**Background**

Our crop research station wants to treat single weeds instead of whole beds, and to record how the crop grows. We need a four-wheel-steered field robot that straddles a bed, sprays spots and monitors the crop. Our small workshop will assemble and repair it.

**Goals**

- Work on beds at 1.5 m spacing: 1.1 m planted, with a 0.4 m wheel lane between beds. Plants up to 250 mm tall must pass underneath.
- At 1 m/s, treat up to 5 weeds per metre travelled, anywhere across the bed, aimed sideways to within 10 mm.
- Carry 5 L of spray liquid, at up to 8 bar. Each spray position must also take another tool of up to 2 kg.
- Travel at 5 km/h, turn on the spot and drive sideways.
- Climb 10° on soft soil, and stay parked on 20° without power.
- Work 2.5 hours on a charge, from a 48 V supply.
- Carry our two satellite antennas (5/8-11 UNC) at least 1.5 m apart with a clear sky, our inertial unit, a lidar, four depth cameras and a multispectral camera.

**Constraints**

- No wider than 1.9 m in the row, because the neighbouring crop starts there.
- No longer than 2.3 m and no higher than 2.4 m, for our shed.
- At most 320 kg without liquid, to spare the soil.
- Any wheel may take an upward jolt of 2500 N.
- Rain, dust, mud and diluted herbicide.
- A stop within reach on both sides, and one carried by the operator. Any stop, or loss of power, must halt the robot within 1 m on a 10° slope, end spraying and release the tank's pressure. Restarting needs a separate command.
- Three robots a year, at no more than €45,000 each for parts and labour.

# The design

### What the bed and the slope ask for

I size for 325 kg, the mass limit plus liquid: 3190 N, or about 800 N a wheel.

- Climbing 10° with a rolling resistance of 0.15: 3190 × (0.174 + 0.148) = 1030 N.
- Parking on 20°: 3190 × 0.342 = 1090 N.
- Turning a standing wheel, with a contact patch of about 80 mm radius and a grip of 0.8: ⅔ × 0.8 × 800 × 0.08 = 34 N m.
- Jolt: 2500 N at one wheel, about three times its resting load.

### Choices that set the layout

| Question | Taken | Rejected, and why |
|---|---|---|
| Reaching a weed within 10 mm | Four nozzles on cross slides | Fixed nozzles every 20 mm: 55 of them, and a 26 mm valve doesn't fit that pitch in one row |
| Number of slides | Four: 5.6 weeds/s | Three: 4.2 weeds/s, below 5 |
| Wheel motor | Above the tyre, with a belt down to the axle | In line with the gearbox: 2 × (750 + 113 + 130) = 1986 mm wide, over 1900 |
| Frame | Two tube levels, 150 mm apart | One level: a jolt would turn the steering box about its corner bolts with 2500 N × 77 mm = 193 N m; two levels hold that as a pair of 1.3 kN |
| Antennas | On a lengthwise beam, 1880 mm apart | On the hood's roof: 1194 mm wide, too short |

### Getting a nozzle there in time

At 10 m/s², a carriage crosses 1.1 m in 2 × √(1.1/10) = 0.66 s. With 0.05 s for spraying, four carriages treat 4/0.71 = 5.6 weeds/s.

The detection camera sits on a boom, 1145 mm ahead of the first nozzle. At 1 m/s that leaves 0.48 s for finding the weed.

A 2 kg tool on a carriage of about 1.3 kg needs 33 N. The bought toothed-belt slide gives 40 N continuously and 120 N at peak. Its 1300 mm stroke overlaps the planted bed by 100 mm a side. Hose and valve lead follow in an energy chain, and polyurethane buffers soften a hit at either end of the stroke.

### Driving and holding each wheel

A 500 W motor gives 1.6 N m. A 1:1 belt and a 40:1 planetary gearbox make that 59 N m, or 295 N at the tyre. Four wheels push 1180 N against the 1030 N needed. At 3000 rpm the robot runs at 1.57 m/s.

Parking needs 273 N a wheel, or 1.4 N m at the motor. I take a spring-applied 2 N m brake, which gives 400 N a wheel.

The wheel hangs from one side, with its middle under the steering axis. If it stood 100 mm beside the axis, braking alone would add 400 × 0.1 = 40 N m to the steering. The jolt bends the 12 mm leg top most where it meets the leg plate: 2500 × 93 / (220 × 12²/6) = 44 MPa, without counting the gussets. Beside a weld, 5083 yields at about 125 MPa.

### Steering through a hollow shaft

A 200 W motor, a 20:1 gearhead and 18:54 spur gears give 35 N m, 70 at peak, at 300°/s. At peak the teeth carry 70/0.0405 = 1730 N, about 230 MPa at the pinion's root, so gears and shaft are heat-treated 42CrMo4.

A sideways skid at 0.8 grip puts 640 N on the tyre. With bearing centres 41 mm apart, the lower bearing takes 640 × 590/41 = 9.2 kN. Two 40 × 68 × 15 angular contact bearings stand back to back, which widens their effective base.

The leg's cable runs down the 18 mm bore and twists over ±180°. A half-circle groove in the gear tells the home sensor which way is back.

The rearmost lance stands close to the turning leg. The belt cover therefore ends 16 mm short of the leg plate's edge and passes the lance tube by 8 mm, and the clip on it by 3 with the slide's buffers pressed in. At full width its corner would swing at 228 mm, into a tube that begins at 224.

### What three robots a year allow

The cost limit rules out tooling. A hood mould at an assumed €30,000 would add €10,000 to each of the first three robots, so the hood is folded sheet. Slides, wheel gearboxes and gearmotors are bought complete.

| Pieces | Material | Process and what it asks |
|---|---|---|
| Frame tubes, 40 × 4 | Aluminium 6063-T6 | Sawn, all but the lower cross tubes cross-drilled; clamped, so no welding jig |
| Rails, posts, beam, boom | 6063-T6 slotted profile | Sawn, beam and boom also tapped; sensors can be moved |
| Clamps, housings, pivots | 6061-T6 | Milled; fits finished from one zero |
| Legs | 5083 plate | Laser-cut, milled, welded; keeps more strength beside welds than 6061-T6 |
| Hood, boxes, covers | 5052-H32, 2 and 3 mm | Laser-cut and folded; inside radius of one thickness |
| Steering shafts and gears | 42CrMo4 | Turned and hobbed |
| Lances | Stainless 304 | Faced and tapped; resists the liquid |
| Camera housings, cap; fan cowl | PA12; PETG | Printed |
| Gaskets | Closed-cell foam | Laser-cut |

### Power, stops and leads

Driving takes about 0.6 kW at 1 m/s, electronics and spraying about 0.4 kW. Two 48 V, 35 Ah packs hold 3.36 kWh. Using 90% gives 3.0 h; one pack would give half.

Two buttons on the hood's rear wall and a radio stop lie in series. A stop opens the contactor, applies the brakes, shuts the spray valves and vents the tank. A start-up board closes the contactor again only on command.

The corners' power and CAN leads pass the walls in split grommets and end in keyed plugs. The vision computer's bay has a filtered fan: about 200 W at 60 m³/h warms the air by 10 K.

### Building and servicing it

1. Thread the battery boxes and slides onto the lower side tubes, close that rectangle with the lower cross tubes, then add the columns and the upper deck.
2. Build each steering box with its leg and wheel, and hang it between the clamps' ears. Tighten the pinch screws first and the corner bolts last, since these lock the jaws.
3. Fit the tank, pump plate and hood, then the gantry, sensors and leads.

A battery comes out sideways once four door screws, four screws from below and its plugs are undone. Two hatches open the electronics bays.

### Check against the brief

- **Bed:** met. Track 1500 mm; nozzle tips, the lowest point over the bed, at 300 mm against plants of 250.
- **Size:** met. 2058 long of 2300 allowed, 1792 wide of 1900 with wheels straight, 2176 high of 2400.
- **Mass:** estimated at 270 kg; to be weighed.
- **Weeds:** 5.6/s by calculation; rate and 10 mm aim to be tested. The camera needs a field of at least 71° to see the whole bed at ground level, and 93° at the top of 250 mm plants; its lens must be chosen for that.
- **Liquid and tools:** 6.1 L tank for 5 L and an air cushion, met. At 8 bar the lance's threaded wall sees 2.2 MPa against a yield of about 200, met; hoses and joints to be leak-tested. 2 kg tools need 33 N of the slide's 40; its guides are to be tested with them.
- **Travel:** 1.57 m/s against 1.39, met. Steering range ±180° allows turning on the spot and driving sideways. Turning a standing wheel takes 34 N m of the rated 35, with 70 at peak; to be tested on soil.
- **Slopes:** 1180 N against 1030 climbing, 1600 N against 1090 parked; soil grip to be tested.
- **Stopping:** (1600 − 550)/325 = 3.2 m/s², so 0.38 m down 10° plus the brakes' delay; to be tested.
- **Charge:** 3.0 h estimated; to be tested.
- **Antennas and sensors:** met, 1880 mm apart against 1500, with nothing above the antennas.
- **Jolt:** leg top at 44 MPa by calculation; wheel gearbox, steering bearings, corner bolts and frame to be tested.
- **Rain and dust:** gaskets, grommets and filters guard the boxes and electronics bays, but the compressor stands in the hood's middle bay, which is open to the front, and needs a splash cover or a sealed type; to be tested. Resistance of seals, plastics and paint to diluted herbicide isn't shown; it must be checked for the products used.
- **Stops and restart:** provided; every path to be tested.
- **Cost:** not costed, so €45,000 isn't shown; quotes and workshop hours must be added up before release. Folded sheet, bought drives and sawn profile serve it.

These weak spots stay open. There is no suspension, so uneven ground twists the frame; the load on tubes and clamps must be worked out. Each brake acts through its belt; if one snaps, the other three give 1200 N against 1090 parked, so belt life must be calculated and a change interval set. Steering has no hard stop to protect the cable; one must be added between leg and housing. The second electronics bay has no fan; its heat balance decides whether it needs one.

design.py (build123d, millimetres) builds the pieces and their assembly, and ends with product, the parts list, where each made piece names the folder of its shop programs. Part 1 of 5:

FILE: design.py
"""Four-wheel-steered field robot for spot spraying and crop monitoring. X forward, Y left, Z up."""
import math
from functools import cache

from build123d import *


# ---- Base
WHEELBASE, TRACK = 1399, 1500
TYRE_D, TYRE_W, RIM_D, LUGS = 400, 164, 264, 28
AXLE_Z = TYRE_D / 2
SHEET = 2  # covers, boxes and hood; bends have an inside radius of one thickness
FOAM, FOAM_SQUEEZE = 5, 1.3  # gaskets
PLUG_L, PLUG_WALL = 14, 3  # keyed plugs
GROMMET_HOLE, GROMMET_WAYS, ENTRY_HOLE, ENTRY_PITCH, ENTRY_WAY = 25, ((5, 9), (-6, 6)), 50, 14, 9  # place and size of each way

# ---- Tube frame
TUBE_D, TUBE_WALL, TUBE_BORE = 40, 4, 40.2  # drawn tube, EN 754-7; slit bores
CAP_SKIRT, SHEAR_SLEEVE, SADDLE_SPACER, WASHER = 7.5, (9, 11, 55), (6.4, 10, 8), 1.6  # bore, diameter, length
LOW_Z, HIGH_Z = 578, 728
SIDE_Y = TRACK / 2
CROSS_BACK = 122  # from a steering axis to its cross tubes
CROSS_X = WHEELBASE / 2 - CROSS_BACK
CLAMP_W, CLAMP_H, CLAMP_GAP, CLAMP_NOSE, CLAMP_TIP, CLAMP_ROOT, CLAMP_SOCKET = 120, 58, 84, 80, 62, 28, 46
PIN_X, PINCH_X, COLUMN_X = 45, 30, 55  # from the cross tube
CLAMP_TIP_R, CLAMP_NOSE_R, EAR_Y = 22, 36, (CLAMP_W + CLAMP_GAP) / 4
FINE_SLIT, SLIT, COLUMN_THREAD = 2, 3, 25
SOCKET_GAP, SOCKET_SCREW_Y, LEAD_IN = 1, 33, 0.8
CORNER_SLOT = (10.5, 12.5)  # upright, so that an ear's jaws close on the tube and not on the corner bolt
CORNER_WASHER = (10.5, 20, 2)  # ISO 7089; it bridges the slot and the slit
COLUMN_D, COLUMN_H = 38, HIGH_Z - LOW_Z - CLAMP_H
SIDE_TUBE = 2 * (CROSS_X - CLAMP_NOSE + CLAMP_SOCKET - 0.5)
LOW_TUBE, HIGH_TUBE = TRACK + CLAMP_W, 1776
RAIL, RAIL_Z, RAIL_Y, SIDE_RAIL = 30, 782, 875, 1184
CROSS_RAIL, CROSS_RAIL_X = 2 * RAIL_Y - RAIL - 1, (60, 360)
DECK_Z = RAIL_Z + RAIL / 2
SADDLE_W, SADDLE_FOOT, SADDLE_TOP = 26, 15, RAIL_Z - RAIL / 2 - HIGH_Z
SLOTS = {30: (2.2, 8.25, 5, 9), 40: (4.3, 10, 7.5, 12.2)}  # slot 8 profiles: lip, half width, shoulder, depth

# ---- Leg: x and height from the axle, but LEG_TOP_Z and MOTOR_BOX_Z from the ground; depths outward from the wheel's middle
LEG_TOP_Z, LEG_R, LEG_LEAN, LEG_KNEE_R = 521, 92, 20, 20
LEG_FRONT, LEG_BACK, LEG_INNER = 42, -178, -42
COVER_BACK = -162  # the belt cover ends short of the plate's edge, so that it swings past the rearmost lance
LEG_PLATE, LEG_TOP, LEG_PLATE_AT, LEG_COVER_AT, GUSSET, MOTOR_BOX_Z = 20, 12, 93, 143, 8, 414
LEG_H = LEG_TOP_Z - AXLE_Z
BELT_SIDE = LEG_PLATE_AT + LEG_PLATE
BAND_AT = BELT_SIDE + FOAM - FOAM_SQUEEZE
BAND_H = LEG_COVER_AT - SHEET - BAND_AT
GUSSET_L, GUSSET_H = LEG_PLATE_AT - LEG_INNER - SHEET, LEG_TOP_Z - LEG_TOP - MOTOR_BOX_Z - SHEET
GUSSET_X, GUSSET_SCREWS, GUSSET_THREAD = (LEG_BACK + GUSSET / 2, LEG_FRONT - GUSSET / 2), (-24, 24), 12
PILLARS, PILLAR_THREAD, PILLAR_L = [(20, 280), (-138, 168), (-60, -40), (68, 0)], 12, LEG_COVER_AT - SHEET - BELT_SIDE
BELT_L, BELT_W, BELT_PITCH, PULLEY_TEETH, PULLEY_D = 710, 15, 5, 30, 46.6  # HTD 5M
BELT_SPAN = (BELT_L - PULLEY_TEETH * BELT_PITCH) / 2
MOTOR_X = -104  # with the belt taken up, the motor's flange stays 7 under the leg's top, clear of the 5 fillet weld
MOTOR_UP = math.sqrt(BELT_SPAN**2 - MOTOR_X**2)
BELT_ANGLE = math.degrees(math.atan2(MOTOR_UP, MOTOR_X))
MOTOR_PCD, MOTOR_PILOT, MOTOR_L, BRAKE_L, TENSION = 90, 50, 102, 28, 2
WHEEL_RATIO, GEARBOX_PILOT, GEARBOX_PCD, GEARBOX_L, DRIVE_SHAFT, DRIVE_SHAFT_L, DRIVE_KEY = 40, 80, 104, 131, 14, 46, (23, 44)
WHEEL_PCD, WHEEL_PILOT, WHEEL_DISC = 100, 60, 4

# ---- Steering: x outward from its axis, heights from the ground
BOX_BACK, BOX_FRONT, BOX_CREASE, BOX_W, BOX_OFFSET = -54, 113, 40, 214, 30
BOX_Z, BOX_BROW_Z, BOX_TOP_Z, WEDGE_Z, WEDGE_TOP, WEDGE_FOOT = 557, 776, 805, 758, -14, 53
CHASSIS = 3
WINDOW_W, WINDOW_H, WINDOW_Z = 114, 32, 591
WINDOW_FOAM, WINDOW_GAP = 2, 1.4
HOUSING_Z, HOUSING_W, HOUSING_FRONT, HOUSING_CHAMFER = 523, 108, 54, 30
HOUSING_BACK, HOUSING_STEP_Z = BOX_BACK + CHASSIS, BOX_Z + CHASSIS
HOUSING_NOSE, HOUSING_TOP_Z, GEAR_ROOM_Z, LID = 88, 633, 605, 8
BEARING_BORE, BEARING_D, BEARING_W, BEARING_Z = 40, 68, 15, (542, 583)  # two 7008, back to back, seats k5 and K7
LOCKNUT_H, HOME_GAP = 9, 0.8  # the gap is set by the sensor's thread
SPACER = (BEARING_D - 8, BEARING_D - 0.1, BEARING_Z[1] - BEARING_Z[0] - BEARING_W)
SEAL_BORE, SEAL_D, SEAL_W, SEAL_Z = 48, 62, 8, 532
CIRCLIP_Z, CIRCLIP_D, CIRCLIP_GROOVE = BEARING_Z[1] + BEARING_W, 71, 2.65  # DIN 472
FLANGE_D, FLANGE_T, FLANGE_PCD, FLANGE_PILOT, SHAFT_BORE, GEAR_BORE = 80, 10, 62, 30, 18, 35
MODULE, GEAR_TEETH, PINION_TEETH, BACKLASH, FACE, GEAR_HUB, HEAD_RATIO = 1.5, 54, 18, 0.1, 16, 9, 20
PINION_X, PINION_BORE, PINION_HUB = MODULE * (GEAR_TEETH + PINION_TEETH) / 2, 12, 9
NUT_Z, KEY_Z, KEY_L = CIRCLIP_Z + GEAR_HUB + FACE, 609, 18
HEAD_PILOT, HEAD_PCD, HEAD_L, PINION_HUB_D = 40, 70, 55, 22
MARK_R, MARK_W, MARK_DEPTH = 32, 9, 6  # the home sensor's half-circle groove
PILOT_BORE, PILOT_D, PILOT_W, PILOT_Z, PILOT_RELIEF = 20, 32, 7, 597, 27  # 6804 under the pinion
PILOT_SEAT = PILOT_D - 0.02  # N7
JOURNAL_D, JOURNAL_FLOAT = PILOT_BORE - 0.02, 0.5  # g6, greased: the pinion slides into its bearing, and the gearhead alone sets its height
PINION_SHOULDER, PINION_JOURNAL = NUT_Z - FACE - PILOT_Z - PILOT_W - JOURNAL_FLOAT, PILOT_W
GEAR_ROOM_D, PINION_ROOM_D, SHOULDER_D, FLANGE_ROOM_D, LID_CABLE_HOLE = 90, 40, BEARING_D - 10, FLANGE_D + 3, 22
GEAR_KEY, GEAR_KEYWAY, SHAFT_KEYWAY, PINION_KEY, PINION_KEYWAY = 10, 3.3, 5, 4, 1.8  # DIN 6885
LID_DOWEL, LEG_DOWEL, DOWEL_TIGHT, DOWEL_PLAY = 4, 6, 0.01, 0.1  # ISO 2338 m6 in H7 under the lid, ISO 8752 in the leg
LID_SCREWS, LID_DOWELS = [(x, y) for x in (-40, 66) for y in (-42, 42)], [(38, -44), (38, 44)]
FLOOR_SCREWS, LIP_SCREWS, LIP_SCREW_Z = [(72, -26), (72, 26)], (-60, 60), 780
BAR_T, BAR_W, BAR_Z, BAR_SCREW_Z, BAR_TOP_SCREW_Z = 20, 35, (528, 757), (540, 597), 746
BAR_Y, BAR_TOP_THREAD = (CLAMP_GAP - BAR_T) / 2, 16
MOUNT_W, MOUNT_WINDOW, MOUNT_WINDOW_Z, MOUNT_DOWEL, MOUNT_DOWEL_Z = CLAMP_GAP - 0.3, 38, (545, 743), 6, 568
CONTROLLER, CONTROLLER_BASE, CONTROLLER_Z, CONTROLLER_HOLES = (100, 83, 25), 6, 692, (111, 70)
HARNESS_Y, HARNESS_Z = 95, 645

# ---- Battery boxes, from the lower side tube at the box's middle; the door is toward -y
BATTERY_X, BATTERY_L, BATTERY_FOOT = 190, 530, 424
BATTERY_TOP, BATTERY_KNEE, BATTERY_BOTTOM, BATTERY_BACK, BATTERY_DOOR = 113, -131, -326, 90, -135
BATTERY_RIM = BATTERY_DOOR + SHEET + FOAM - FOAM_SQUEEZE
DOOR_SCREWS, DOOR_SCREW_Y, DOOR_FLANGE, DOOR_PLAY, DOOR_LIP = (-150, 150), -118, 30, 0.5, (13, 20)  # the lip's length and flare
DOOR_FOAM, RIB_H, RIB_END, RIB_IN = 6, 20, 5, 15  # the door's gasket; a rib's height, that of its ends, and their distance from the door's edges
COLLAR_BORE, COLLAR_D, COLLAR_FLANGE, COLLAR_HUB, COLLAR_L = TUBE_D + 0.6, 76, 4, 50, 12
COLLAR_CORD, COLLAR_GROOVE_D, COLLAR_GROOVE = 3, TUBE_D + 4.8, 4.15  # O-ring 40 x 3
HANGER_X, HANGER_T, HANGER_SCREWS, HANGER_FOOT, RING_R = 238, 18, (-40, 40), 10, 28
PACK, PACK_Y, PACK_HOLES, PACK_HOLE = (320, 180, 220), -20, [(-140, -70), (140, -70), (-110, 70), (110, 70)], 7  # it fits one way round
PACK_Z, PACK_PLAY, PACK_GUIDE = BATTERY_BOTTOM + SHEET + CHASSIS, 0.5, 20
VENT, VENT_D, VENT_H, VENT_THREAD = (-104, -60), 25, 7, 12
SWITCH_Y, SWITCH_Z, SWITCH_HOLES = -90, -47, (-55, 55)
INLET, INLET_Y, INLET_HOLES = (70, 44, 20), -72, (-27, 27)
# Units on the back wall: x, z and the distance between their two screws
CONTACTOR, FUSE_BLOCK, DRIVE_COMPUTER = (-195, -55, 70), (-65, 38, 90), (150, -26, 80)
FUSE_CASE, CONTACTOR_CAN, DRIVE_COMPUTER_CASE, STUD_Y, STUD_H = (110, 44, 40), (56, 52), (112, 115, 48), 14, 8
START_BOARD, BATTERY_PORT, TIE_PORT = (20, -20), (120, 76), (-166, 76)
BOARD, BOARD_HOLES, STANDOFF = (90, 60, 1.6), (80, 50), 10
PLUGS = [(x, y) for y in (-20, 20) for x in (-27, -9, 9, 27)]  # places for plugs on a board

# ---- Hood, from its middle on the ground
HOOD_X, HOOD_L, HOOD_OVERHANG, BAY_Y = 290, 702, 46, 295
ROOF_Y, ROOF_Z, SKIRT_Y, SKIRT_Z, HOOD_Z = 597, 1285, 892, 857, 772
SLANT = math.degrees(math.atan2(ROOF_Z - SKIRT_Z, SKIRT_Y - ROOF_Y))
WALL_X, WALL_FLANGE, RIVET_IN, RIVET_HOLE = HOOD_L / 2 - HOOD_OVERHANG, 25, 13, 4.1
ROOF_RIVETS, SLANT_RIVETS = [125 * (k - 4.5) for k in range(10)], [34 + 107 * k for k in range(5)]
HATCH_W, HATCH_L, HATCH_H, HATCH_DOWN, HATCH_LAP = 528, 423, 20, 28, 22
LATCH_X, LATCH_DOWN, HANDLE_HOLES, TAB_RIVETS = 203, 405, 117, (62, 105)
LATCH_CAM, LATCH_REACH, LATCH_RAMP = 4, 35, 9
HINGE_X, HINGE_DOWN, HINGE_UP, HINGE_HOLES = 200, 17, 10, 56
COWL, COWL_Y, COWL_Z, FAN_HOLES = (153, 240, 204), -580, 986, 105
STOP_Y, STOP_Z, STOP_CASE, STOP_HOLES, RADIO_ANTENNA = 780, 920, (68, 68, 50), (-24, 24), (590, 1150)
WALL_PORTS, WALL_PORT_Z, TRAY_PORT, BAY_PORT_X, BAY_PORT_Z = (-820, 0, 400), 835, (20, -600), 270, {-1: (850, 915), 1: (850,)}
POST_GAP, FAN, FAN_GUARD, COWL_WALL, MAT, OUTLET, OUTLET_CASE = 8, (120, 25), 1.5, 3, 20, (186, -450, 136), (150, 150, 20)
BAY_FOAM = (2 * (WALL_X - WALL_FLANGE), 12, 6)  # fills a gap of 4
TRAY_SCREWS = (330, 830)
DIN_Y, DIN_L, DIN_RIVETS = 710, 440, (-205, 205)
# Units on the DIN rails: x, width, length, height
DIN_CONTROLLERS, DIN_TERMINAL = [(45 * k - 110, 30, 120, 110) for k in range(4)], (125, 90, 70, 50)
DIN_CONVERTER, DIN_SWITCH, DIN_COMPUTER, DIN_H = (35, 63, 125, 113), (-30, 36, 110, 80), (-95, 71, 90, 58), 7.5
DIN_RADIO, DIN_VALVE_SUPPLY = (-148, 30, 90, 90), (-184, 36, 90, 58)
COMPUTER, COMPUTER_AT, COMPUTER_HOLES, VALVE_BOARD = (240, 225, 111), (-70, -440), (200, 180), (-150, 450)

# ---- Spray slides: x forward from a lance, heights from the rail's middle
CAMERA_X, CAMERA_LEAD, SPECTRAL_LEAD = 926, 1145, 1219
SLIDE_PITCH, STROKE, SLIDE_Z, SLIDE_TOP_Z, SLIDE_MOTOR_Z = 90, 1300, 643, 720, 846
LANCE_X = [CAMERA_X - CAMERA_LEAD - SLIDE_PITCH * k for k in range(4)]
LANCE_Y = [130, -570, -310, 325]
SLIDE_MID, SLIDE_FACE, SLIDE_H, CARRIAGE_L, SLIDE_PULLEY_D = 39, 63, 74, 100, 31
SLIDE_DRIVE_Y, SLIDE_IDLER_Y, SLIDE_SCREWS, BRACKET_T, BRACKET_RING = -692, 775, (-24, 24), 10, 26
BUFFER, OVERTRAVEL = (14, 30, 23), 8  # two pads in each head of a slide, and how far they can give
CHAIN, CHAIN_WALL, CHAIN_R, CHAIN_X, CHAIN_END = (25, 20), 3, 28, 47, 18  # energy chain
CHAIN_PIVOT, CHAIN_TAIL = 28, 100  # from the lance to the moving end's last link; what always lies in the trough
TROUGH, TROUGH_Y, TROUGH_END_SCREW = (30, 20, 2), (-10 - CHAIN_TAIL, 715), 708
CHAIN_SCREWS, CHAIN_SPARE = [(CHAIN_X + x, CHAIN_PIVOT - 11) for x in (-6, 6)], 3
CHAIN_LOW = SLIDE_H / 2 + TROUGH[2] + CHAIN[1] / 2
CHAIN_HIGH = CHAIN_LOW + 2 * CHAIN_R
G_QUARTER, G_CORE, G_PITCH, G_DEPTH, G_STUD, HOSE_PORT = 13.157, 11.8, 1.337, 12, 11, (22, 11)  # G1/4 to ISO 228
HOSE_TURN = 15  # the hose port points so far toward the chain, and so clears the slide's motor with the buffers pressed home
LANCE_D, LANCE_WALL, LANCE_BORE, NOZZLE_Z, CLIP_Z, LEAD_Y = 18, 3.5, 18.1, 300, 510, 15.5
LANCE_Z = (350, SLIDE_Z + CHAIN_HIGH - HOSE_PORT[1])
LANCE_SEAL = (13.3, 17.9, 2)
LANCE_L = LANCE_Z[1] - LANCE_Z[0] - 2 * LANCE_SEAL[2]
HOLDER_T, HOLDER_H, HOLDER_Y, HOLDER_SCREWS, HOLDER_PINCH, HOLDER_SEATS = 24, 68, (-26, 78), (18, 68), (-18, 22), (4.5, 6)
ARM_Y, ARM_SCREWS = CHAIN_PIVOT - CHAIN_END / 2, (15, 28)
TANK_D, TANK_Y, TANK_Z, TANK_LUGS, TANK_LUG, TANK_PORTS = 160, 200, (660, 1010), (-97, 97), 5, [(-22, -22), (-22, 22)]
PUMP_PLATE_X, PUMP_PLATE_Y, PUMP_POST_X, PUMP_POST_H, PUMP_SCREWS = (42, 530), (-100, 104), (350, 450), 195, (-85, 50)
COMPRESSOR, REGULATOR, FILTER, MANIFOLD = (452, -35, 90), (430, 955, 30), (250, 73, 40), (140, 0, 70)  # place, screw distance
ISOLATOR_D, ISOLATOR_H, ISOLATOR_DISC, ISOLATOR_STUD, ISOLATOR_ROWS, COMPRESSOR_FOOT = 10, 15, 1, 10, 44, 12  # the compressor stands on four rubber mounts
VENT_VALVE, VENT_VALVE_CASE = (270, -50, 44), (60, 30, 50)
FILTER_CASE, MANIFOLD_CASE, REGULATOR_W, REGULATOR_AXIS, PISTON_X = (56, 44, 80), (90, 30, 56), 44, 34, 48

# ---- Gantry
PROFILE, CORE, CORE_THREAD, BEAM_Z, BEAM_L, POST_Z = 40, 6.8, 24, 1853, 1920, 497
POST_CLAMP_T, POST_CLAMP_H, POST_CLAMP_SCREWS = 25, 84, (-31, 31)
POST_X = CROSS_X + POST_CLAMP_T + PROFILE / 2
BRACE, BRACE_HOLE, BRACE_WALL = 88, 55, 6
ANTENNA_X, ANTENNA_Z, FOOT_H, FOOT_CHEEK, FOOT_RELIEF, STALK_D = 940, 2154, 28, 40, 13, 20
STUD_D, STUD_PITCH, THREAD_RELIEF = 15.875, 2.309, 4  # 5/8-11 UNC
STALK_L = ANTENNA_Z - BEAM_Z - PROFILE - FOOT_H
IMU, IMU_FOOT, IMU_PLATE, IMU_SCREWS, IMU_HOLES = (78, 50, 30), 13, (106, 56, 8), (-46, 46), [(-30, -17), (30, 17)]
PIVOT_L, PIVOT_BASE, PIVOT_GAP, PIVOT_SHOULDER, PIVOT_HOLE = 45, 10, 22, 24, 8.2
POST_CAMERA_Z, POST_CAMERA_TILT, BEAM_CAMERA_TILT, LIDAR_TILT = 1137, 30, 62, 45
HOUSING, CAMERA, CAMERA_SEAT, CAMERA_HOLES = (48, 140, 55), (29, 124, 26), 17, (-47.5, 47.5)
CAMERA_PLUG_Y, HOUSING_FLOOR, LIMITER_D, LIMITER_FLANGE, CAMERA_SINK = 31, 5, 10, 1, 1
LIMITER_SHORT, CHEEK = 0.2, (44, 4, 6)
LIDAR_X, LIDAR_SEAT, LIDAR_BLOCK, LIDAR_PLATE, LIDAR_PCD = 67, 27, 42, 10, 64
LIDAR_D, LIDAR_BASE, LIDAR_WINDOW = 85, 20, 32
BOOM_Z, SPECTRAL_X, SPECTRAL_Z, SPECTRAL_W, SPECTRAL_TOP_Z = 842, LANCE_X[0] + SPECTRAL_LEAD, 821, 58, 931
END_PLATE, SPECTRAL_SCREWS = 5, (38, 70)
BOOM_X = (POST_X + PROFILE / 2 + 2 * PIVOT_L, SPECTRAL_X - SPECTRAL_W / 2 - END_PLATE)
CAP, CAP_X, CAP_SCREWS, CAP_BOSSES, CAP_PORT = (114, 90, 94), -15, (-18, 18), (-49, 49), (-48, 16)

# ---- Materials and fasteners
SHEET_ALLOY, BAR_ALLOY, PROFILE_ALLOY, GEAR_STEEL = "aluminium 5052-H32", "aluminium 6061-T6", "aluminium 6063-T6", "alloy steel 42CrMo4"
LANCE_STEEL = "stainless steel 304"
LEG_ALLOY = "aluminium 5083"  # H321 plate, welded with 5183 wire
PITCH = {3: 0.5, 4: 0.7, 5: 0.8, 6: 1, 8: 1.25, 10: 1.5, 12: 1.75}
CLEAR = {3: 3.4, 4: 4.5, 5: 5.5, 6: 6.6, 8: 9, 10: 11}
REAM_BEYOND = 2  # a blind reamed hole is drilled so much deeper
HEAD_ROOM = {4: 8, 5: 10, 6: 11, 8: 14}
CLINCH = {4: (5.4, 7.9, 2), 5: (6.4, 8.7, 2), 6: (8.7, 11, 4)}  # shank, body, height
X, Y, Z = Vector(1, 0, 0), Vector(0, 1, 0), Vector(0, 0, 1)
CUT = Mode.SUBTRACT


# ======================================================================== Sketches and features
def on(point, way=Z, x_dir=None):
    """A place at a point, with its z along way."""
    way = Vector(way).normalized()
    return Location(Plane(point, x_dir=x_dir or (Y if abs(way.X) > 0.9 else X), z_dir=way))


def polar(r, angle):
    return r * math.cos(math.radians(angle)), r * math.sin(math.radians(angle))


def bolt_circle(d, count, start=0, x=0, y=0):
    return [(x + u, y + v) for u, v in (polar(d / 2, start + 360 * k / count) for k in range(count))]


def corners(dx, dy, x=0, y=0):
    return [(x + u * dx / 2, y + v * dy / 2) for u in (-1, 1) for v in (-1, 1)]


def level(points, z, way=Z):
    return [on((x, y, z), way) for x, y in points]


def outline(points, plane=Plane.XY):
    """A face through points (x, y), or (x, y, r) where the corner is rounded."""
    ends = []
    for before, here, after in zip([points[-1], *points], points, [*points[1:], points[0]]):
        at, r = Vector(*here[:2]), here[2] if len(here) > 2 else 0
        back, ahead = (Vector(*before[:2]) - at).normalized(), (Vector(*after[:2]) - at).normalized()
        half = math.radians(back.get_angle(ahead)) / 2
        middle = at + (back + ahead).normalized() * (r / math.sin(half) - r) if r else None
        ends.append((at + back * r / math.tan(half), middle, at + ahead * r / math.tan(half)))
    edges = []
    for (start, middle, end), following in zip(ends, [*ends[1:], ends[0]]):
        if middle is not None:
            edges.append(Edge.make_three_point_arc(start, middle, end))
        if (following[0] - end).length > 1e-6:
            edges.append(Edge.make_line(end, following[0]))
    face = Face(Wire(edges))
    return plane * (face if face.normal_at().Z > 0 else -face)


def section(points):
    """The half section (radius, z) of a round piece."""
    return outline(points, Plane.XZ)


def strip(points, t, plane=Plane.XY):
    """The section of a bent sheet whose outside runs counter-clockwise through the points."""
    ways = [(Vector(*b) - Vector(*a)).normalized() for a, b in zip(points, points[1:])]
    inward = [Z.cross(w) for w in ways]
    mitres = [inward[0], *((a + b) / (1 + a.dot(b)) for a, b in zip(inward, inward[1:])), inward[-1]]
    turns = [0, *(math.copysign(1, a.cross(b).Z) for a, b in zip(ways, ways[1:])), 0]
    outside = [(*p, {1: 2 * t, 0: 0, -1: t}[turn]) for p, turn in zip(points, turns)]
    inside = [(p[0] + m.X * t, p[1] + m.Y * t, {1: t, 0: 0, -1: 2 * t}[turn]) for p, m, turn in zip(points, mitres, turns)]
    return outline(outside + inside[::-1], plane)


def fold_up(a, b, height, t=SHEET, short=0, lip=None):
    """A flange on the edge from a to b of a blank that lies to its left, from z = 0 to t. lip: length and angle of an outward flare."""
    a, b = Vector(*a), Vector(*b)
    along = (b - a).normalized()
    plane = Plane(a + along * short, x_dir=along.cross(Z), z_dir=-along)
    flare = bolt_circle(2 * lip[0], 1, 90 - lip[1], 2 * t, height) if lip else []
    extrude(strip([(0, 0), (2 * t, 0), (2 * t, height), *flare], t, plane), amount=(b - a).length - 2 * short, dir=along)


def block(x0, x1, y0, y1, z0, z1, mode=Mode.ADD):
    with Locations(((x0 + x1) / 2, (y0 + y1) / 2, (z0 + z1) / 2)):
        Box(abs(x1 - x0), abs(y1 - y0), abs(z1 - z0), mode=mode)


def boss(places, d, height):
    with Locations(*places):
        Cylinder(d / 2, height, align=(Align.CENTER, Align.CENTER, Align.MIN))


def drill(places, d, depth):
    with Locations(*places):
        Cylinder(d / 2, depth, align=(Align.CENTER, Align.CENTER, Align.MAX), mode=CUT)


def tap(places, d, depth):
    """Blind tapped holes; the core hole runs three pitches further."""
    drill(places, d, depth)
    drill(places, round(d - PITCH[d] + 0.001, 1), depth + 3 * PITCH[d])


def hexagon(across, z=0):
    return outline(bolt_circle(across / math.cos(math.pi / 6), 6), Plane.XY.offset(z))


def rectangle(w, h, r=0, x=0, y=0, plane=Plane.XY):
    return outline([(x + u * w / 2, y + v * h / 2, r) for u, v in ((-1, -1), (1, -1), (1, 1), (-1, 1))], plane)


def octagon(w, h, cut, z=0, x=0, y=0):
    a, b = w / 2, h / 2
    half = [(a - cut, -b), (a, cut - b), (a, b - cut), (a - cut, b)]
    return outline([(x + s * u, y + s * v) for s in (1, -1) for u, v in half], Plane.XY.offset(z))


def ring(bore, d, z0, z1, chamfer_=0):
    """The half section of a ring, with its outer edges broken."""
    c, r = chamfer_, d / 2
    rim = [(r - c, z0), (r, z0 + c), (r, z1 - c), (r - c, z1)] if c else [(r, z0), (r, z1)]
    return section([(bore / 2, z0), *rim, (bore / 2, z1)])


def involute(teeth, z):
    """The outline of a spur gear, a tooth on +x."""
    r = MODULE * teeth / 2
    base, tip, root = r * math.cos(math.radians(20)), r + MODULE, r - 1.25 * MODULE
    roll = lambda radius: math.tan(math.acos(min(base / radius, 1))) - math.acos(min(base / radius, 1))
    half = lambda radius: math.degrees((math.pi * MODULE / 2 - BACKLASH) / (2 * r) + roll(r) - roll(radius))
    foot, blend = root + 0.45 * MODULE, math.degrees(0.3 * MODULE / root)
    flank = [(root, half(foot) + blend), (root + 0.13 * MODULE, half(foot) + 0.33 * blend), (foot, half(foot)), (r, half(r)), (tip, half(tip))]
    edges = []
    for k in range(teeth):
        mid = 360 * k / teeth
        marks = [*((a, -b) for a, b in flank), (tip, 0), *flank[::-1], (root, 180 / teeth), (root, 360 / teeth - flank[0][1])]
        points = [(*polar(a, mid + b), z) for a, b in marks]
        edges += [Edge.make_three_point_arc(*points[i:i + 3]) for i in range(0, 12, 2)]
    return Face(Wire(edges))


# ======================================================================== Standard parts
@cache
def make_cap_screw(d, length):
    head, key = {3: (5.5, 2.5), 4: (7, 3), 5: (8.5, 4), 6: (10, 5), 8: (13, 6), 10: (16, 8)}[d]
    with BuildPart() as screw:
        revolve(section([(0, -length), (d / 2 - 0.4, -length), (d / 2, 0.4 - length), (d / 2, 0), (head / 2, 0),
                         (head / 2, 0.9 * d), (head / 2 - 0.1 * d, d), (0, d)]), Axis.Z)
        extrude(hexagon(key, d / 2), amount=d, mode=CUT)
    return screw.part


@cache
def make_button_screw(d, length):
    head, high, key = {3: (5.7, 1.65, 2), 4: (7.6, 2.2, 2.5), 5: (9.5, 2.75, 3), 6: (10.5, 3.3, 4), 8: (14, 4.4, 5)}[d]
    with BuildPart() as screw:
        revolve(section([(0, -length), (d / 2 - 0.4, -length), (d / 2, 0.4 - length), (d / 2, 0), (head / 2, 0),
                         (head / 2, 0.15 * high), (0.42 * head, 0.55 * high), (0.62 * key, high), (0, high)]), Axis.Z)
        extrude(hexagon(key, 0.35 * high), amount=high, mode=CUT)
    return screw.part


def make_tapping_screw(d, length):
    head, high = {2.9: (5.6, 2.4), 4.2: (8, 3.1)}[d]
    with BuildPart() as screw:
        revolve(section([(0, -length), (d / 2, d / 2 - length), (d / 2, 0), (head / 2, 0), (head / 2, high, high / 2), (0, high)]), Axis.Z)
    return screw.part


def make_set_screw(d, length):
    with BuildPart() as screw:
        revolve(ring(0, d, -length, 0, 0.4), Axis.Z)
        extrude(hexagon(d / 2), amount=-2, mode=CUT)
    return screw.part


def make_nut(d, across, high):
    with BuildPart() as nut:
        extrude(hexagon(across), amount=high)
        drill([Pos(0, 0, high)], d, high)
    return nut.part


@cache
def make_clinch_nut(d):
    shank, body, high = CLINCH[d]
    with BuildPart() as nut:
        revolve(section([(d / 2, -0.9), (shank / 2, -0.9), (shank / 2, 0), (body / 2, 0), (body / 2, high), (d / 2, high)]), Axis.Z)
    return nut.part


def make_rivet(grip):
    with BuildPart() as rivet:
        revolve(section([(0, -grip - 2.4), (3.5, -grip - 2.4, 2.3), (3.5, -grip), (2, -grip), (2, 0), (3.5, 0), (3.5, 2.4, 2.3), (0, 2.4)]), Axis.Z)
    return rivet.part


def make_sleeve(bore, d, length, chamfer_=0):
    with BuildPart() as sleeve:
        revolve(ring(bore, d, 0, length, chamfer_), Axis.Z)
    return sleeve.part


def make_spring_pin(bore, d, length):
    """As it sits in its hole; free, it is about 0.5 larger."""
    with BuildPart() as pin:
        revolve(ring(bore, d + 0.04, 0, length, 0.5), Axis.Z)
        block(-0.5, 0.5, 0, d, 0, length, CUT)
    return pin.part


@cache
def make_slot_nut(profile, d):
    """Lies under the lips of a slot along x; z = 0 is the profile's face."""
    lip, half, shoulder, depth = SLOTS[profile]
    with BuildPart() as nut:
        side = [(half - 1.5, -lip), (half - 1.5, -shoulder), (half - 4, 1.3 - depth)]
        extrude(outline(side + [(-y, z) for y, z in side[::-1]], Plane.YZ), amount=8, both=True)
        drill([Pos()], d, depth)
    return nut.part


def grommet_body(hole, t, lip):
    r = hole / 2
    revolve(section([(0, -t - 2), (r + 2, -t - 2, 1), (r + 2, -t), (r, -t), (r, 0), (r + lip, 0), (r + lip, lip, 1), (0, lip)]), Axis.Z)


@cache
def make_grommet(t):
    """Split, so that the plugs pass; it grips a corner's power and CAN leads."""
    with BuildPart() as grommet:
        grommet_body(GROMMET_HOLE, t, 2)
        for x, d in GROMMET_WAYS:
            drill([Pos(x, 0, 2)], d, t + 4)
    return grommet.part


WAYS = [(0, 0), *bolt_circle(2 * ENTRY_PITCH, 6)]  # the middle, then round from +x


@cache
def make_entry():
    """Split, so that the plugs pass. Each way takes an insert of its lead's size or a blank; all are drawn alike"""
    with BuildPart() as entry:
        grommet_body(ENTRY_HOLE, SHEET, 4)
        drill(level(WAYS, 4), ENTRY_WAY, SHEET + 6)
    return entry.part


def make_bung(hole, bore, length):
    """Its soft rib is 0.8 larger than the hole."""
    r = hole / 2
    with BuildPart() as bung:
        revolve(section([(bore / 2, -2), (r + 2, -2), (r + 2, 0), (r + 0.4, 0), (r + 0.4, length - 2), (r - 0.5, length), (bore / 2, length)]), Axis.Z)
    return bung.part


def make_ball_ring(bore, d, width, outer, ball):
    """One ring of a ball bearing; the inner one with its row of balls."""
    wall = 0.32 * (d - bore) / 2
    with BuildPart() as race:
        revolve(ring(d - 2 * wall, d, 0, width, 0.3) if outer else ring(bore, bore + 2 * wall, 0, width), Axis.Z)
        with Locations((0, 0, width / 2)):
            Torus((d + bore) / 4, ball / 2 + (0.05 if outer else -0.05), mode=CUT if outer else Mode.ADD)
    return race.part


def port(point, way, d):
    """A socket's place on a bought unit, and the diameter of its lead."""
    return on(point, way), d


def plugs(ports):
    """Each socket with its keyed plug mated."""
    for at, d in ports.values():
        boss([at * Pos(0, 0, -1)], d + 2 * PLUG_WALL, PLUG_L + 1)
        with Locations(at * Pos(d / 2 + PLUG_WALL, 0, PLUG_L / 2)):
            Box(2, 2, PLUG_L / 2)


def two_holes(distance):
    """The fixing holes under a bought unit."""
    return level([(-distance / 2, 0), (distance / 2, 0)], 0, -Z)


# ======================================================================== Tube frame
def make_tube(length, holes=()):
    """Along z about its middle; holes (z, d, d below) go across along x."""
    with BuildPart() as tube:
        revolve(ring(TUBE_D - 2 * TUBE_WALL, TUBE_D, -length / 2, length / 2), Axis.Z)
        for z, *sizes in holes:
            for side, d in zip((1, -1), sizes):
                drill([on((side * TUBE_D / 2, 0, z), side * X)], d, TUBE_D / 2)
    return tube.part


COLUMN_HOLES = [(s * (CROSS_X - COLUMN_X), SHEAR_SLEEVE[1], SHEAR_SLEEVE[1]) for s in (-1, 1)]
# A saddle screw's head passes the lower wall and clamps the upper one only
CROSS_RAIL_HOLES, SIDE_RAIL_HOLES = ([(z, CLEAR[6], HEAD_ROOM[6]) for z in places] for places in (CROSS_RAIL_X, (-RAIL_Y, RAIL_Y)))
SADDLE_SEAT = math.sqrt((TUBE_D / 2 - TUBE_WALL)**2 - (SADDLE_SPACER[1] / 2)**2)


def make_lower_side_tube():
    return make_tube(SIDE_TUBE, COLUMN_HOLES)


def make_upper_side_tube():
    return make_tube(SIDE_TUBE, COLUMN_HOLES + CROSS_RAIL_HOLES)


def make_lower_cross_tube():
    return make_tube(LOW_TUBE)


def make_upper_cross_tube():
    return make_tube(HIGH_TUBE, SIDE_RAIL_HOLES)


def make_tube_cap(pierced=True):
    """Its soft rib is 0.8 larger than the tube's bore."""
    r, bore = TUBE_D / 2, TUBE_D / 2 - TUBE_WALL
    with BuildPart() as cap:
        revolve(section([(0, 1), (bore - 2, 1), (bore - 2, -CAP_SKIRT), (bore - 0.6, -CAP_SKIRT), (bore + 0.4, 2 - CAP_SKIRT), (bore + 0.4, -3), (bore - 0.2, -3),
                         (bore - 0.2, 0), (r, 0), (r, 2), (r - 1, 3), (0, 3)]), Axis.Z)
        if pierced:
            drill(level(bolt_circle(22, 6) + [(0, 0)], 3), 4, 3)
    return cap.part


SOCKET_END, SOCKET_SCREWS = CLAMP_SOCKET - CLAMP_NOSE, [(-COLUMN_X, s * SOCKET_SCREW_Y) for s in (-1, 1)]


def make_corner_clamp():
    """The cross tube runs through both slit ears, the side tube lies in the nose under its cap, the steering box hangs on the tips."""
    w, gap, h = CLAMP_W / 2, CLAMP_GAP / 2, CLAMP_H / 2
    ears = [(PINCH_X, s * EAR_Y) for s in (-1, 1)]
    with BuildPart() as clamp:
        extrude(outline([(CLAMP_TIP, -w), (CLAMP_TIP, -gap), (-CLAMP_ROOT, -gap, 10), (-CLAMP_ROOT, gap, 10), (CLAMP_TIP, gap),
                         (CLAMP_TIP, w), (-CLAMP_NOSE, w, CLAMP_NOSE_R), (-CLAMP_NOSE, -w, CLAMP_NOSE_R)]), amount=h, both=True)
        extrude(outline([(-CLAMP_NOSE, -h), (CLAMP_TIP, -h, CLAMP_TIP_R), (CLAMP_TIP, h, CLAMP_TIP_R), (-CLAMP_NOSE, h)], Plane.XZ),
                amount=w, both=True, mode=Mode.INTERSECT)
        drill([on((0, w, 0), Y)], TUBE_BORE, CLAMP_W)
        extrude(rectangle(*CORNER_SLOT, CORNER_SLOT[0] / 2, PIN_X, plane=Plane.XZ), amount=w, both=True, mode=CUT)
        drill([on((-CLAMP_NOSE, 0, 0), -X)], TUBE_D, CLAMP_SOCKET)
        block(-CLAMP_NOSE, SOCKET_END, -w, w, -SOCKET_GAP / 2, h, CUT)
        drill([Pos(-COLUMN_X, 0, h)], SHEAR_SLEEVE[1], CLAMP_H)
        drill(level(SOCKET_SCREWS, 0), 8, h)
        drill(level(ears, h), CLEAR[6], h)
        drill(level(ears, 0), 6, h)
        block(0, CLAMP_TIP, -w, w, -SLIT / 2, SLIT / 2, CUT)
    return clamp.part


def make_socket_cap():
    """The other half of the clamp's nose."""
    w, end = CLAMP_W / 2, SOCKET_END - SOCKET_GAP
    with BuildPart() as half:
        extrude(outline([(end, -w), (end, w), (-CLAMP_NOSE, w, CLAMP_NOSE_R), (-CLAMP_NOSE, -w, CLAMP_NOSE_R)], Plane.XY.offset(SOCKET_GAP / 2)),
                amount=(CLAMP_H - SOCKET_GAP) / 2)
        drill([on((-CLAMP_NOSE, 0, 0), -X)], TUBE_D, CLAMP_SOCKET)
        drill([Pos(-COLUMN_X, 0, CLAMP_H / 2)], SHEAR_SLEEVE[1], CLAMP_H)
        drill(level(SOCKET_SCREWS, CLAMP_H / 2), CLEAR[8], CLAMP_H)
    return half.part


def make_column():
    with BuildPart() as column:
        revolve(ring(0, COLUMN_D, 0, COLUMN_H, 0.5), Axis.Z)
        tap([Pos(0, 0, COLUMN_H), on((0, 0, 0), -Z)], 8, COLUMN_THREAD)
    return column.part


def profile_section(size):
    """The outline of a slotted profile."""
    lip, half, shoulder, depth = SLOTS[size]
    a = size / 2
    side = [(a, 4.1), (a - lip, 4.1), (a - lip, half), (a - shoulder, half), (a - depth, half + shoulder - depth)]
    quarter = [*((x, -y) for x, y in side), *side[::-1], (a, a - 1), (a - 1, a)]
    return [p for turn in (1, 1j, -1, -1j) for p in (((complex(*q) * turn).real, (complex(*q) * turn).imag) for q in quarter)]


def make_profile(size, length, tapped_ends=()):
    """Along z about its middle."""
    with BuildPart() as profile:
        extrude(outline(profile_section(size)), amount=length / 2, both=True)
        drill([Pos(0, 0, length / 2)], CORE, length)
        for s in tapped_ends:
            drill([on((0, 0, s * length / 2), s * Z)], 8, CORE_THREAD)
    return profile.part


def make_side_rail():
    return make_profile(RAIL, SIDE_RAIL)


def make_cross_rail():
    return make_profile(RAIL, CROSS_RAIL)


def make_saddle():
    """Stands on a tube along y."""
    with BuildPart() as saddle:
        block(-RAIL / 2, RAIL / 2, -SADDLE_W / 2, SADDLE_W / 2, SADDLE_FOOT, SADDLE_TOP)
        drill([on((0, SADDLE_W / 2, 0), Y)], TUBE_D, SADDLE_W)
        drill([Pos(0, 0, SADDLE_TOP)], CLEAR[6], SADDLE_TOP)
    return saddle.part


# ======================================================================== Leg and wheel
def leg_outline(top, back, inset=0):
    """The leg as seen from the side, about the axle."""
    r, lean = LEG_R - inset, math.radians(LEG_LEAN)
    front, back = LEG_FRONT - inset, back + inset
    knee = lambda x, side: (side * r - x * math.cos(lean)) / math.sin(lean)
    heel = [(*polar(r * math.sqrt(2), LEG_LEAN + a), r) for a in (225, 315)]
    return outline([(back, top), (back, knee(back, -1), LEG_KNEE_R - inset), *heel,
                    (front, knee(front, 1), LEG_KNEE_R + inset), (front, top)])


MOTOR_HOLES = bolt_circle(MOTOR_PCD, 4, 45)
GEARBOX_HOLES, WHEEL_HOLES = bolt_circle(GEARBOX_PCD, 6, 30), bolt_circle(WHEEL_PCD, 4, 20)
FLANGE_HOLES, FLANGE_DOWEL = bolt_circle(FLANGE_PCD, 4, 45), (-FLANGE_PCD / 2, 0)


def make_leg_plate():
    with BuildPart() as plate:
        extrude(leg_outline(LEG_H - LEG_TOP, LEG_BACK), amount=LEG_PLATE)
        drill([Pos(0, 0, LEG_PLATE)], GEARBOX_PILOT, LEG_PLATE)
        drill(level(GEARBOX_HOLES, LEG_PLATE), CLEAR[8], LEG_PLATE)
        drill(level(PILLARS, LEG_PLATE), 5, LEG_PLATE)  # tapped through, so that one plate suits either hand
        with BuildSketch():
            with Locations((MOTOR_X, MOTOR_UP)):
                SlotCenterToCenter(2 * TENSION, MOTOR_PILOT + 0.5, rotation=BELT_ANGLE)
                with Locations(*MOTOR_HOLES):
                    SlotCenterToCenter(2 * TENSION, CLEAR[6], rotation=BELT_ANGLE)
        extrude(amount=LEG_PLATE, mode=CUT)
    return plate.part


def make_leg_top():
    t = LEG_TOP / 2
    with BuildPart() as top:
        block(LEG_BACK, LEG_FRONT, -BELT_SIDE, -LEG_INNER - SHEET, -t, t)
        drill([Pos(0, 0, t)], FLANGE_PILOT, LEG_TOP)
        drill(level(FLANGE_HOLES, t), CLEAR[8], LEG_TOP)
        drill(level([FLANGE_DOWEL], t), LEG_DOWEL + DOWEL_PLAY, LEG_TOP)
    return top.part


def make_leg_gusset():
    """x runs from the leg plate to the motor cover."""
    h = GUSSET_H / 2
    with BuildPart() as gusset:
        extrude(outline([(0, -h), (GUSSET_L, -h, 2.5), (GUSSET_L, h, 2.5), (0, h)]), amount=GUSSET / 2, both=True)
        tap([on((GUSSET_L, y, 0), X) for y in GUSSET_SCREWS], 4, GUSSET_THREAD)
    return gusset.part


def make_motor_cover():
    """Floor and inner wall of the leg's top box, about the box's middle."""
    half = (LEG_FRONT - LEG_BACK) / 2
    with BuildPart() as cover:
        extrude(strip([(-GUSSET_L - SHEET + 0.5, 0), (0, 0), (0, LEG_TOP_Z - MOTOR_BOX_Z)], SHEET, Plane.YZ), amount=half, both=True)
        drill([on((s * (half - GUSSET / 2), 0, SHEET + GUSSET_H / 2 + z), Y) for s in (-1, 1) for z in GUSSET_SCREWS], CLEAR[4], SHEET)
    return cover.part


def make_belt_cover():
    with BuildPart() as cover:
        extrude(leg_outline(LEG_H, COVER_BACK), amount=SHEET)
        drill(level(PILLARS, SHEET), CLEAR[5], SHEET)
    return cover.part


def make_leg_rim(width, high, closed):
    with BuildPart() as rim:
        extrude(leg_outline(LEG_H, COVER_BACK), amount=high)
        extrude(leg_outline(LEG_H - width if closed else LEG_H, COVER_BACK, width), amount=high, mode=CUT)
    return rim.part


def make_belt_cover_band():
    return make_leg_rim(SHEET, BAND_H, False)


def make_belt_cover_roof():
    """Closes the band at the top."""
    with BuildPart() as roof:
        extrude(rectangle(LEG_FRONT - COVER_BACK - 2 * SHEET, BAND_H), amount=SHEET)
    return roof.part


def make_leg_gasket():
    return make_leg_rim(8, FOAM, True)


def make_pillar():
    with BuildPart() as pillar:
        extrude(hexagon(8), amount=PILLAR_L)
        boss([on((0, 0, 0), -Z)], 5, 9)
        drill([Pos(0, 0, PILLAR_L)], 5, PILLAR_THREAD)
    return pillar.part


def keyed_shaft(d, z0, z1, key, key_z):
    """A bought unit's shaft with its DIN 6885 key on +x."""
    revolve(ring(0, d, z0, z1, 0.5), Axis.Z)
    block(0, d / 2 + 0.4 * key, -key / 2, key / 2, *key_z)


WHEEL_MOTOR_PORTS = {"lead": port((40, 0, -LEG_PLATE_AT), X, 9)}


def make_wheel_motor():
    with BuildPart() as motor:
        extrude(octagon(80, 80, 3), amount=-10)
        extrude(octagon(80, 80, 17, -10), amount=10 - MOTOR_L)
        boss([Pos()], MOTOR_PILOT, 3)
        drill([Pos(0, 0, 3)], DRIVE_SHAFT + 0.2, MOTOR_L + 3)
        drill([Pos(0, 0, -14)], 45, 80)
        drill(level(MOTOR_HOLES, 0), 6, 10)
        plugs(WHEEL_MOTOR_PORTS)
    return motor.part


def make_wheel_brake():
    """On the motor's back, with the encoder under the same cover. Springs apply it, current lifts it"""
    with BuildPart() as brake:
        revolve(ring(0, 74, -MOTOR_L - BRAKE_L, -MOTOR_L, 1), Axis.Z)
        drill([Pos(0, 0, -MOTOR_L)], DRIVE_SHAFT + 0.2, BRAKE_L - 3)
    return brake.part


def make_wheel_motor_rotor():
    with BuildPart() as rotor:
        keyed_shaft(DRIVE_SHAFT, 4 - MOTOR_L - BRAKE_L, DRIVE_SHAFT_L, 5, DRIVE_KEY)
        revolve(ring(0, 44, -93.8, -14.2), Axis.Z)
    return rotor.part


def make_gearbox_case():
    with BuildPart() as case:
        revolve(section([(7.1, 6), (GEARBOX_PILOT / 2 - 0.6, 6), (GEARBOX_PILOT / 2 - 0.02, 5.4), (GEARBOX_PILOT / 2 - 0.02, 0), (62, 0), (62, -20),
                         (57, -25), (57, -80), (62, -85), (62, 15 - GEARBOX_L), (45.1, 15 - GEARBOX_L), (45.1, -100), (50, -100), (50, -28),
                         (15.1, -28), (15.1, -10), (7.1, -10)]), Axis.Z)
        drill(level(GEARBOX_HOLES, 0), 8, 16)
    return case.part


def make_gearbox_output():
    with BuildPart() as output:
        r = WHEEL_PILOT / 2 - 0.1
        revolve(section([(0, -GEARBOX_L - 8), (r - 1, -GEARBOX_L - 8), (r, -GEARBOX_L - 7), (r, -GEARBOX_L), (61, -GEARBOX_L), (61, 14 - GEARBOX_L),
                         (45, 14 - GEARBOX_L), (45, -99.9), (49, -99.9), (49, -66), (0, -66)]), Axis.Z)
        drill(level(WHEEL_HOLES, -GEARBOX_L, -Z), 10, 14)
    return output.part


def make_gearbox_input():
    with BuildPart() as shaft:
        keyed_shaft(DRIVE_SHAFT, -65.8, DRIVE_SHAFT_L, 5, DRIVE_KEY)
        revolve(ring(0, 30, -27, -10.1), Axis.Z)
    return shaft.part


def make_pulley():
    with BuildPart() as pulley:
        revolve(section([(DRIVE_SHAFT / 2, 0), (16, 0), (16, 7), (27, 7), (27, 8), (PULLEY_D / 2, 8), (PULLEY_D / 2, 24), (27, 24), (27, 25), (DRIVE_SHAFT / 2, 25)]), Axis.Z)
        drill(level(bolt_circle(PULLEY_D - 1.2, PULLEY_TEETH), 24), 3.1, 16)
        block(0, DRIVE_SHAFT / 2 + 2.3, -2.5, 2.5, 0, 25, CUT)
        drill([on((-16, 0, 3.5), -X)], 4, 10)
    return pulley.part


def make_belt(span, d, width):
    with BuildPart() as belt:
        with BuildSketch():
            with Locations((span / 2, 0)):
                SlotCenterToCenter(span, d + 3.4)
                SlotCenterToCenter(span, d, mode=CUT)
        extrude(amount=width / 2, both=True)
    return belt.part


def make_rim():
    """z points to the leg."""
    r, disc = RIM_D / 2, LEG_PLATE_AT - GEARBOX_L
    with BuildPart() as rim:
        half = [(106, 30), (116, 42), (116, 64), (r, 64), (r, 71, 3), (113, 69, 4), (113, 43), (103, 31)]
        revolve(section(half + [(x, -z, *c) for x, z, *c in half[::-1]]), Axis.Z)
        revolve(section([(WHEEL_PILOT / 2, disc), (88, disc, 12), (104, -22), (104, -28), (90, disc - WHEEL_DISC, 14), (WHEEL_PILOT / 2, disc - WHEEL_DISC)]), Axis.Z)
        drill(level(WHEEL_HOLES, disc), CLEAR[10], WHEEL_DISC)
    return rim.part


def make_tyre():
    r, w = TYRE_D / 2, TYRE_W / 2
    with BuildPart() as tyre:
        outer, inner = [(116, 64), (RIM_D / 2 + 1, 64), (150, w + 1, 30), (r, w - 4, 22)], [(r - 18, w - 14, 14), (152, w - 9, 20), (136, 52), (116, 52)]
        mirrored = lambda points: [(x, -z, *c) for x, z, *c in points[::-1]]
        revolve(section(outer + mirrored(outer) + mirrored(inner) + inner), Axis.Z)
        grooves = [outline([(y + lean, s * z) for y, lean, z in ((-7, -18, 5), (7, -18, 5), (8, 0, 50), (8, 0, 90), (-8, 0, 90), (-7, 0, 50))], Plane.YZ.offset(r - 10)) for s in (-1, 1)]
        extrude([Rot(0, 0, 180 * (2 * k + side) / LUGS) * groove for side, groove in enumerate(grooves) for k in range(LUGS)], amount=12, mode=CUT)
    return tyre.part


# ======================================================================== Steering
def housing_outline(front, chamfer_, z, room=0):
    w = HOUSING_W / 2 + room
    return outline([(HOUSING_BACK - room, -w), (front + room - chamfer_, -w), (front + room, chamfer_ - w), (front + room, w - chamfer_),
                    (front + room - chamfer_, w), (HOUSING_BACK - room, w)], Plane.XY.offset(z))

def make_steering_housing():
    """z = 0 is its underside."""
    up = lambda z: z - HOUSING_Z
    top = up(HOUSING_TOP_Z)
    with BuildPart() as housing:
        extrude(housing_outline(HOUSING_FRONT, HOUSING_CHAMFER, 0), amount=up(HOUSING_STEP_Z))
        extrude(housing_outline(HOUSING_NOSE, 12, up(HOUSING_STEP_Z)), amount=HOUSING_TOP_Z - HOUSING_STEP_Z)
        drill([Pos(0, 0, top)], GEAR_ROOM_D, HOUSING_TOP_Z - GEAR_ROOM_Z)
        drill([Pos(PINION_X, 0, top)], PINION_ROOM_D, HOUSING_TOP_Z - GEAR_ROOM_Z)
        drill([Pos(PINION_X, 0, top)], PILOT_SEAT, HOUSING_TOP_Z - PILOT_Z)
        drill([Pos(PINION_X, 0, top)], PILOT_RELIEF, HOUSING_TOP_Z - PILOT_Z + 2)
        drill([Pos(0, 0, top)], BEARING_D, HOUSING_TOP_Z - BEARING_Z[0])
        drill([Pos(0, 0, top)], SHOULDER_D, top)
        drill([Pos(0, 0, up(CIRCLIP_Z) + CIRCLIP_GROOVE)], CIRCLIP_D, CIRCLIP_GROOVE)
        drill([on((0, 0, 0), -Z)], FLANGE_ROOM_D, up(SEAL_Z))
        drill([on((0, 0, 0), -Z)], SEAL_D, up(SEAL_Z) + SEAL_W)
        tap(level(LID_SCREWS, top), 6, 14)
        drill(level(LID_DOWELS, top), LID_DOWEL, 10)
        drill(level(LID_DOWELS, top), LID_DOWEL - 0.2, 10 + REAM_BEYOND)
        tap(level(FLOOR_SCREWS, up(HOUSING_STEP_Z), -Z), 5, 12)
        tap([on((HOUSING_BACK, s * BAR_Y, up(z)), -X) for s in (-1, 1) for z in BAR_SCREW_Z], 8, 20)
        dowels = [on((HOUSING_BACK, s * BAR_Y, up(MOUNT_DOWEL_Z)), -X) for s in (-1, 1)]
        drill(dowels, MOUNT_DOWEL, 10)
        drill(dowels, MOUNT_DOWEL - 0.2, 10 + REAM_BEYOND)
    return housing.part


def make_steering_lid():
    with BuildPart() as lid:
        extrude(housing_outline(HOUSING_NOSE, 12, 0), amount=LID)
        drill([Pos(0, 0, LID)], LID_CABLE_HOLE, LID)
        drill([Pos(PINION_X, 0, LID)], HEAD_PILOT, LID)
        drill(level(LID_SCREWS, LID), CLEAR[6], LID)
        drill(level(LID_DOWELS, LID), LID_DOWEL + DOWEL_PLAY, LID)
        drill(level(bolt_circle(HEAD_PCD, 4, 45, PINION_X), LID), 5, LID)
        drill([Pos(0, MARK_R, LID)], 8, LID)  # M8 x 1 for the home sensor
    return lid.part


SHAFT_END, SEAT_R = NUT_Z + LOCKNUT_H - LEG_TOP_Z, (BEARING_BORE + 0.01) / 2  # seats k5
SHAFT_PROFILE = [  # radius, height over the leg's top
    (FLANGE_PILOT / 2 - 0.6, -5), (FLANGE_PILOT / 2 - 0.1, -4.5), (FLANGE_PILOT / 2 - 0.1, 0), (FLANGE_D / 2, 0), (FLANGE_D / 2, FLANGE_T),
    (SEAL_BORE / 2, FLANGE_T), (SEAL_BORE / 2, BEARING_Z[0] - LEG_TOP_Z - 1.5), (SEAL_BORE / 2 - 0.5, BEARING_Z[0] - LEG_TOP_Z),
    (SEAT_R, BEARING_Z[0] - LEG_TOP_Z), (SEAT_R, CIRCLIP_Z - LEG_TOP_Z - 1.5), (BEARING_BORE / 2 - 0.5, CIRCLIP_Z - LEG_TOP_Z - 1),
    (GEAR_BORE / 2 - 0.02, CIRCLIP_Z - LEG_TOP_Z - 1), (GEAR_BORE / 2 - 0.02, SHAFT_END - 1), (GEAR_BORE / 2 - 1.02, SHAFT_END)]


def make_steering_shaft():
    """Hollow for the leg's cable; M35 x 1.5 at its top, keyway DIN 6885 10 x 8."""
    with BuildPart() as shaft:
        revolve(section([(SHAFT_BORE / 2, -5), *SHAFT_PROFILE, (SHAFT_BORE / 2, SHAFT_END)]), Axis.Z)
        drill(level(FLANGE_HOLES, FLANGE_T), 8, FLANGE_T)
        drill(level([FLANGE_DOWEL], FLANGE_T), LEG_DOWEL, FLANGE_T)
        keyway = rectangle(GEAR_KEY, KEY_L, GEAR_KEY / 2, y=KEY_Z - LEG_TOP_Z, plane=Plane.YZ.offset(GEAR_BORE / 2 - SHAFT_KEYWAY))
        extrude(keyway, amount=SHAFT_KEYWAY + 1, mode=CUT)
    return shaft.part


def make_shaft_bung():
    """Shuts the hollow shaft and grips the leg's cable."""
    return make_bung(SHAFT_BORE, 9, 11)


def make_lid_grommet():
    """Shuts the gear room; the leg's cable turns in it."""
    return make_bung(LID_CABLE_HOLE, 9.1, LID - 0.5)


def make_key():
    with BuildPart() as key:
        extrude(rectangle(GEAR_KEY - 0.04, KEY_L - 0.04, GEAR_KEY / 2 - 0.02), amount=8)
    return key.part


def make_steering_gear():
    """The home sensor sees steel on one side of straight ahead and the groove on the other, so it always knows the way back."""
    with BuildPart() as gear:
        extrude(involute(GEAR_TEETH, GEAR_HUB), amount=FACE)
        boss([Pos()], SEAL_BORE, GEAR_HUB)
        drill([Pos(0, 0, GEAR_HUB + FACE)], GEAR_BORE, GEAR_HUB + FACE)
        block(0, GEAR_BORE / 2 + GEAR_KEYWAY, -GEAR_KEY / 2, GEAR_KEY / 2, 0, GEAR_HUB + FACE, CUT)
        with BuildSketch(Plane.XY.offset(GEAR_HUB + FACE)):
            SlotArc(Edge.make_circle(MARK_R, start_angle=90, end_angle=270), MARK_W)
        extrude(amount=-MARK_DEPTH, mode=CUT)
    return gear.part


PINION_END = -PINION_SHOULDER - PINION_JOURNAL
PINION_FOOT = [(JOURNAL_D / 2 - 0.5, PINION_END), (JOURNAL_D / 2, PINION_END + 0.5), (JOURNAL_D / 2, -PINION_SHOULDER),
               (PINION_HUB_D / 2, -PINION_SHOULDER), (PINION_HUB_D / 2, 0)]
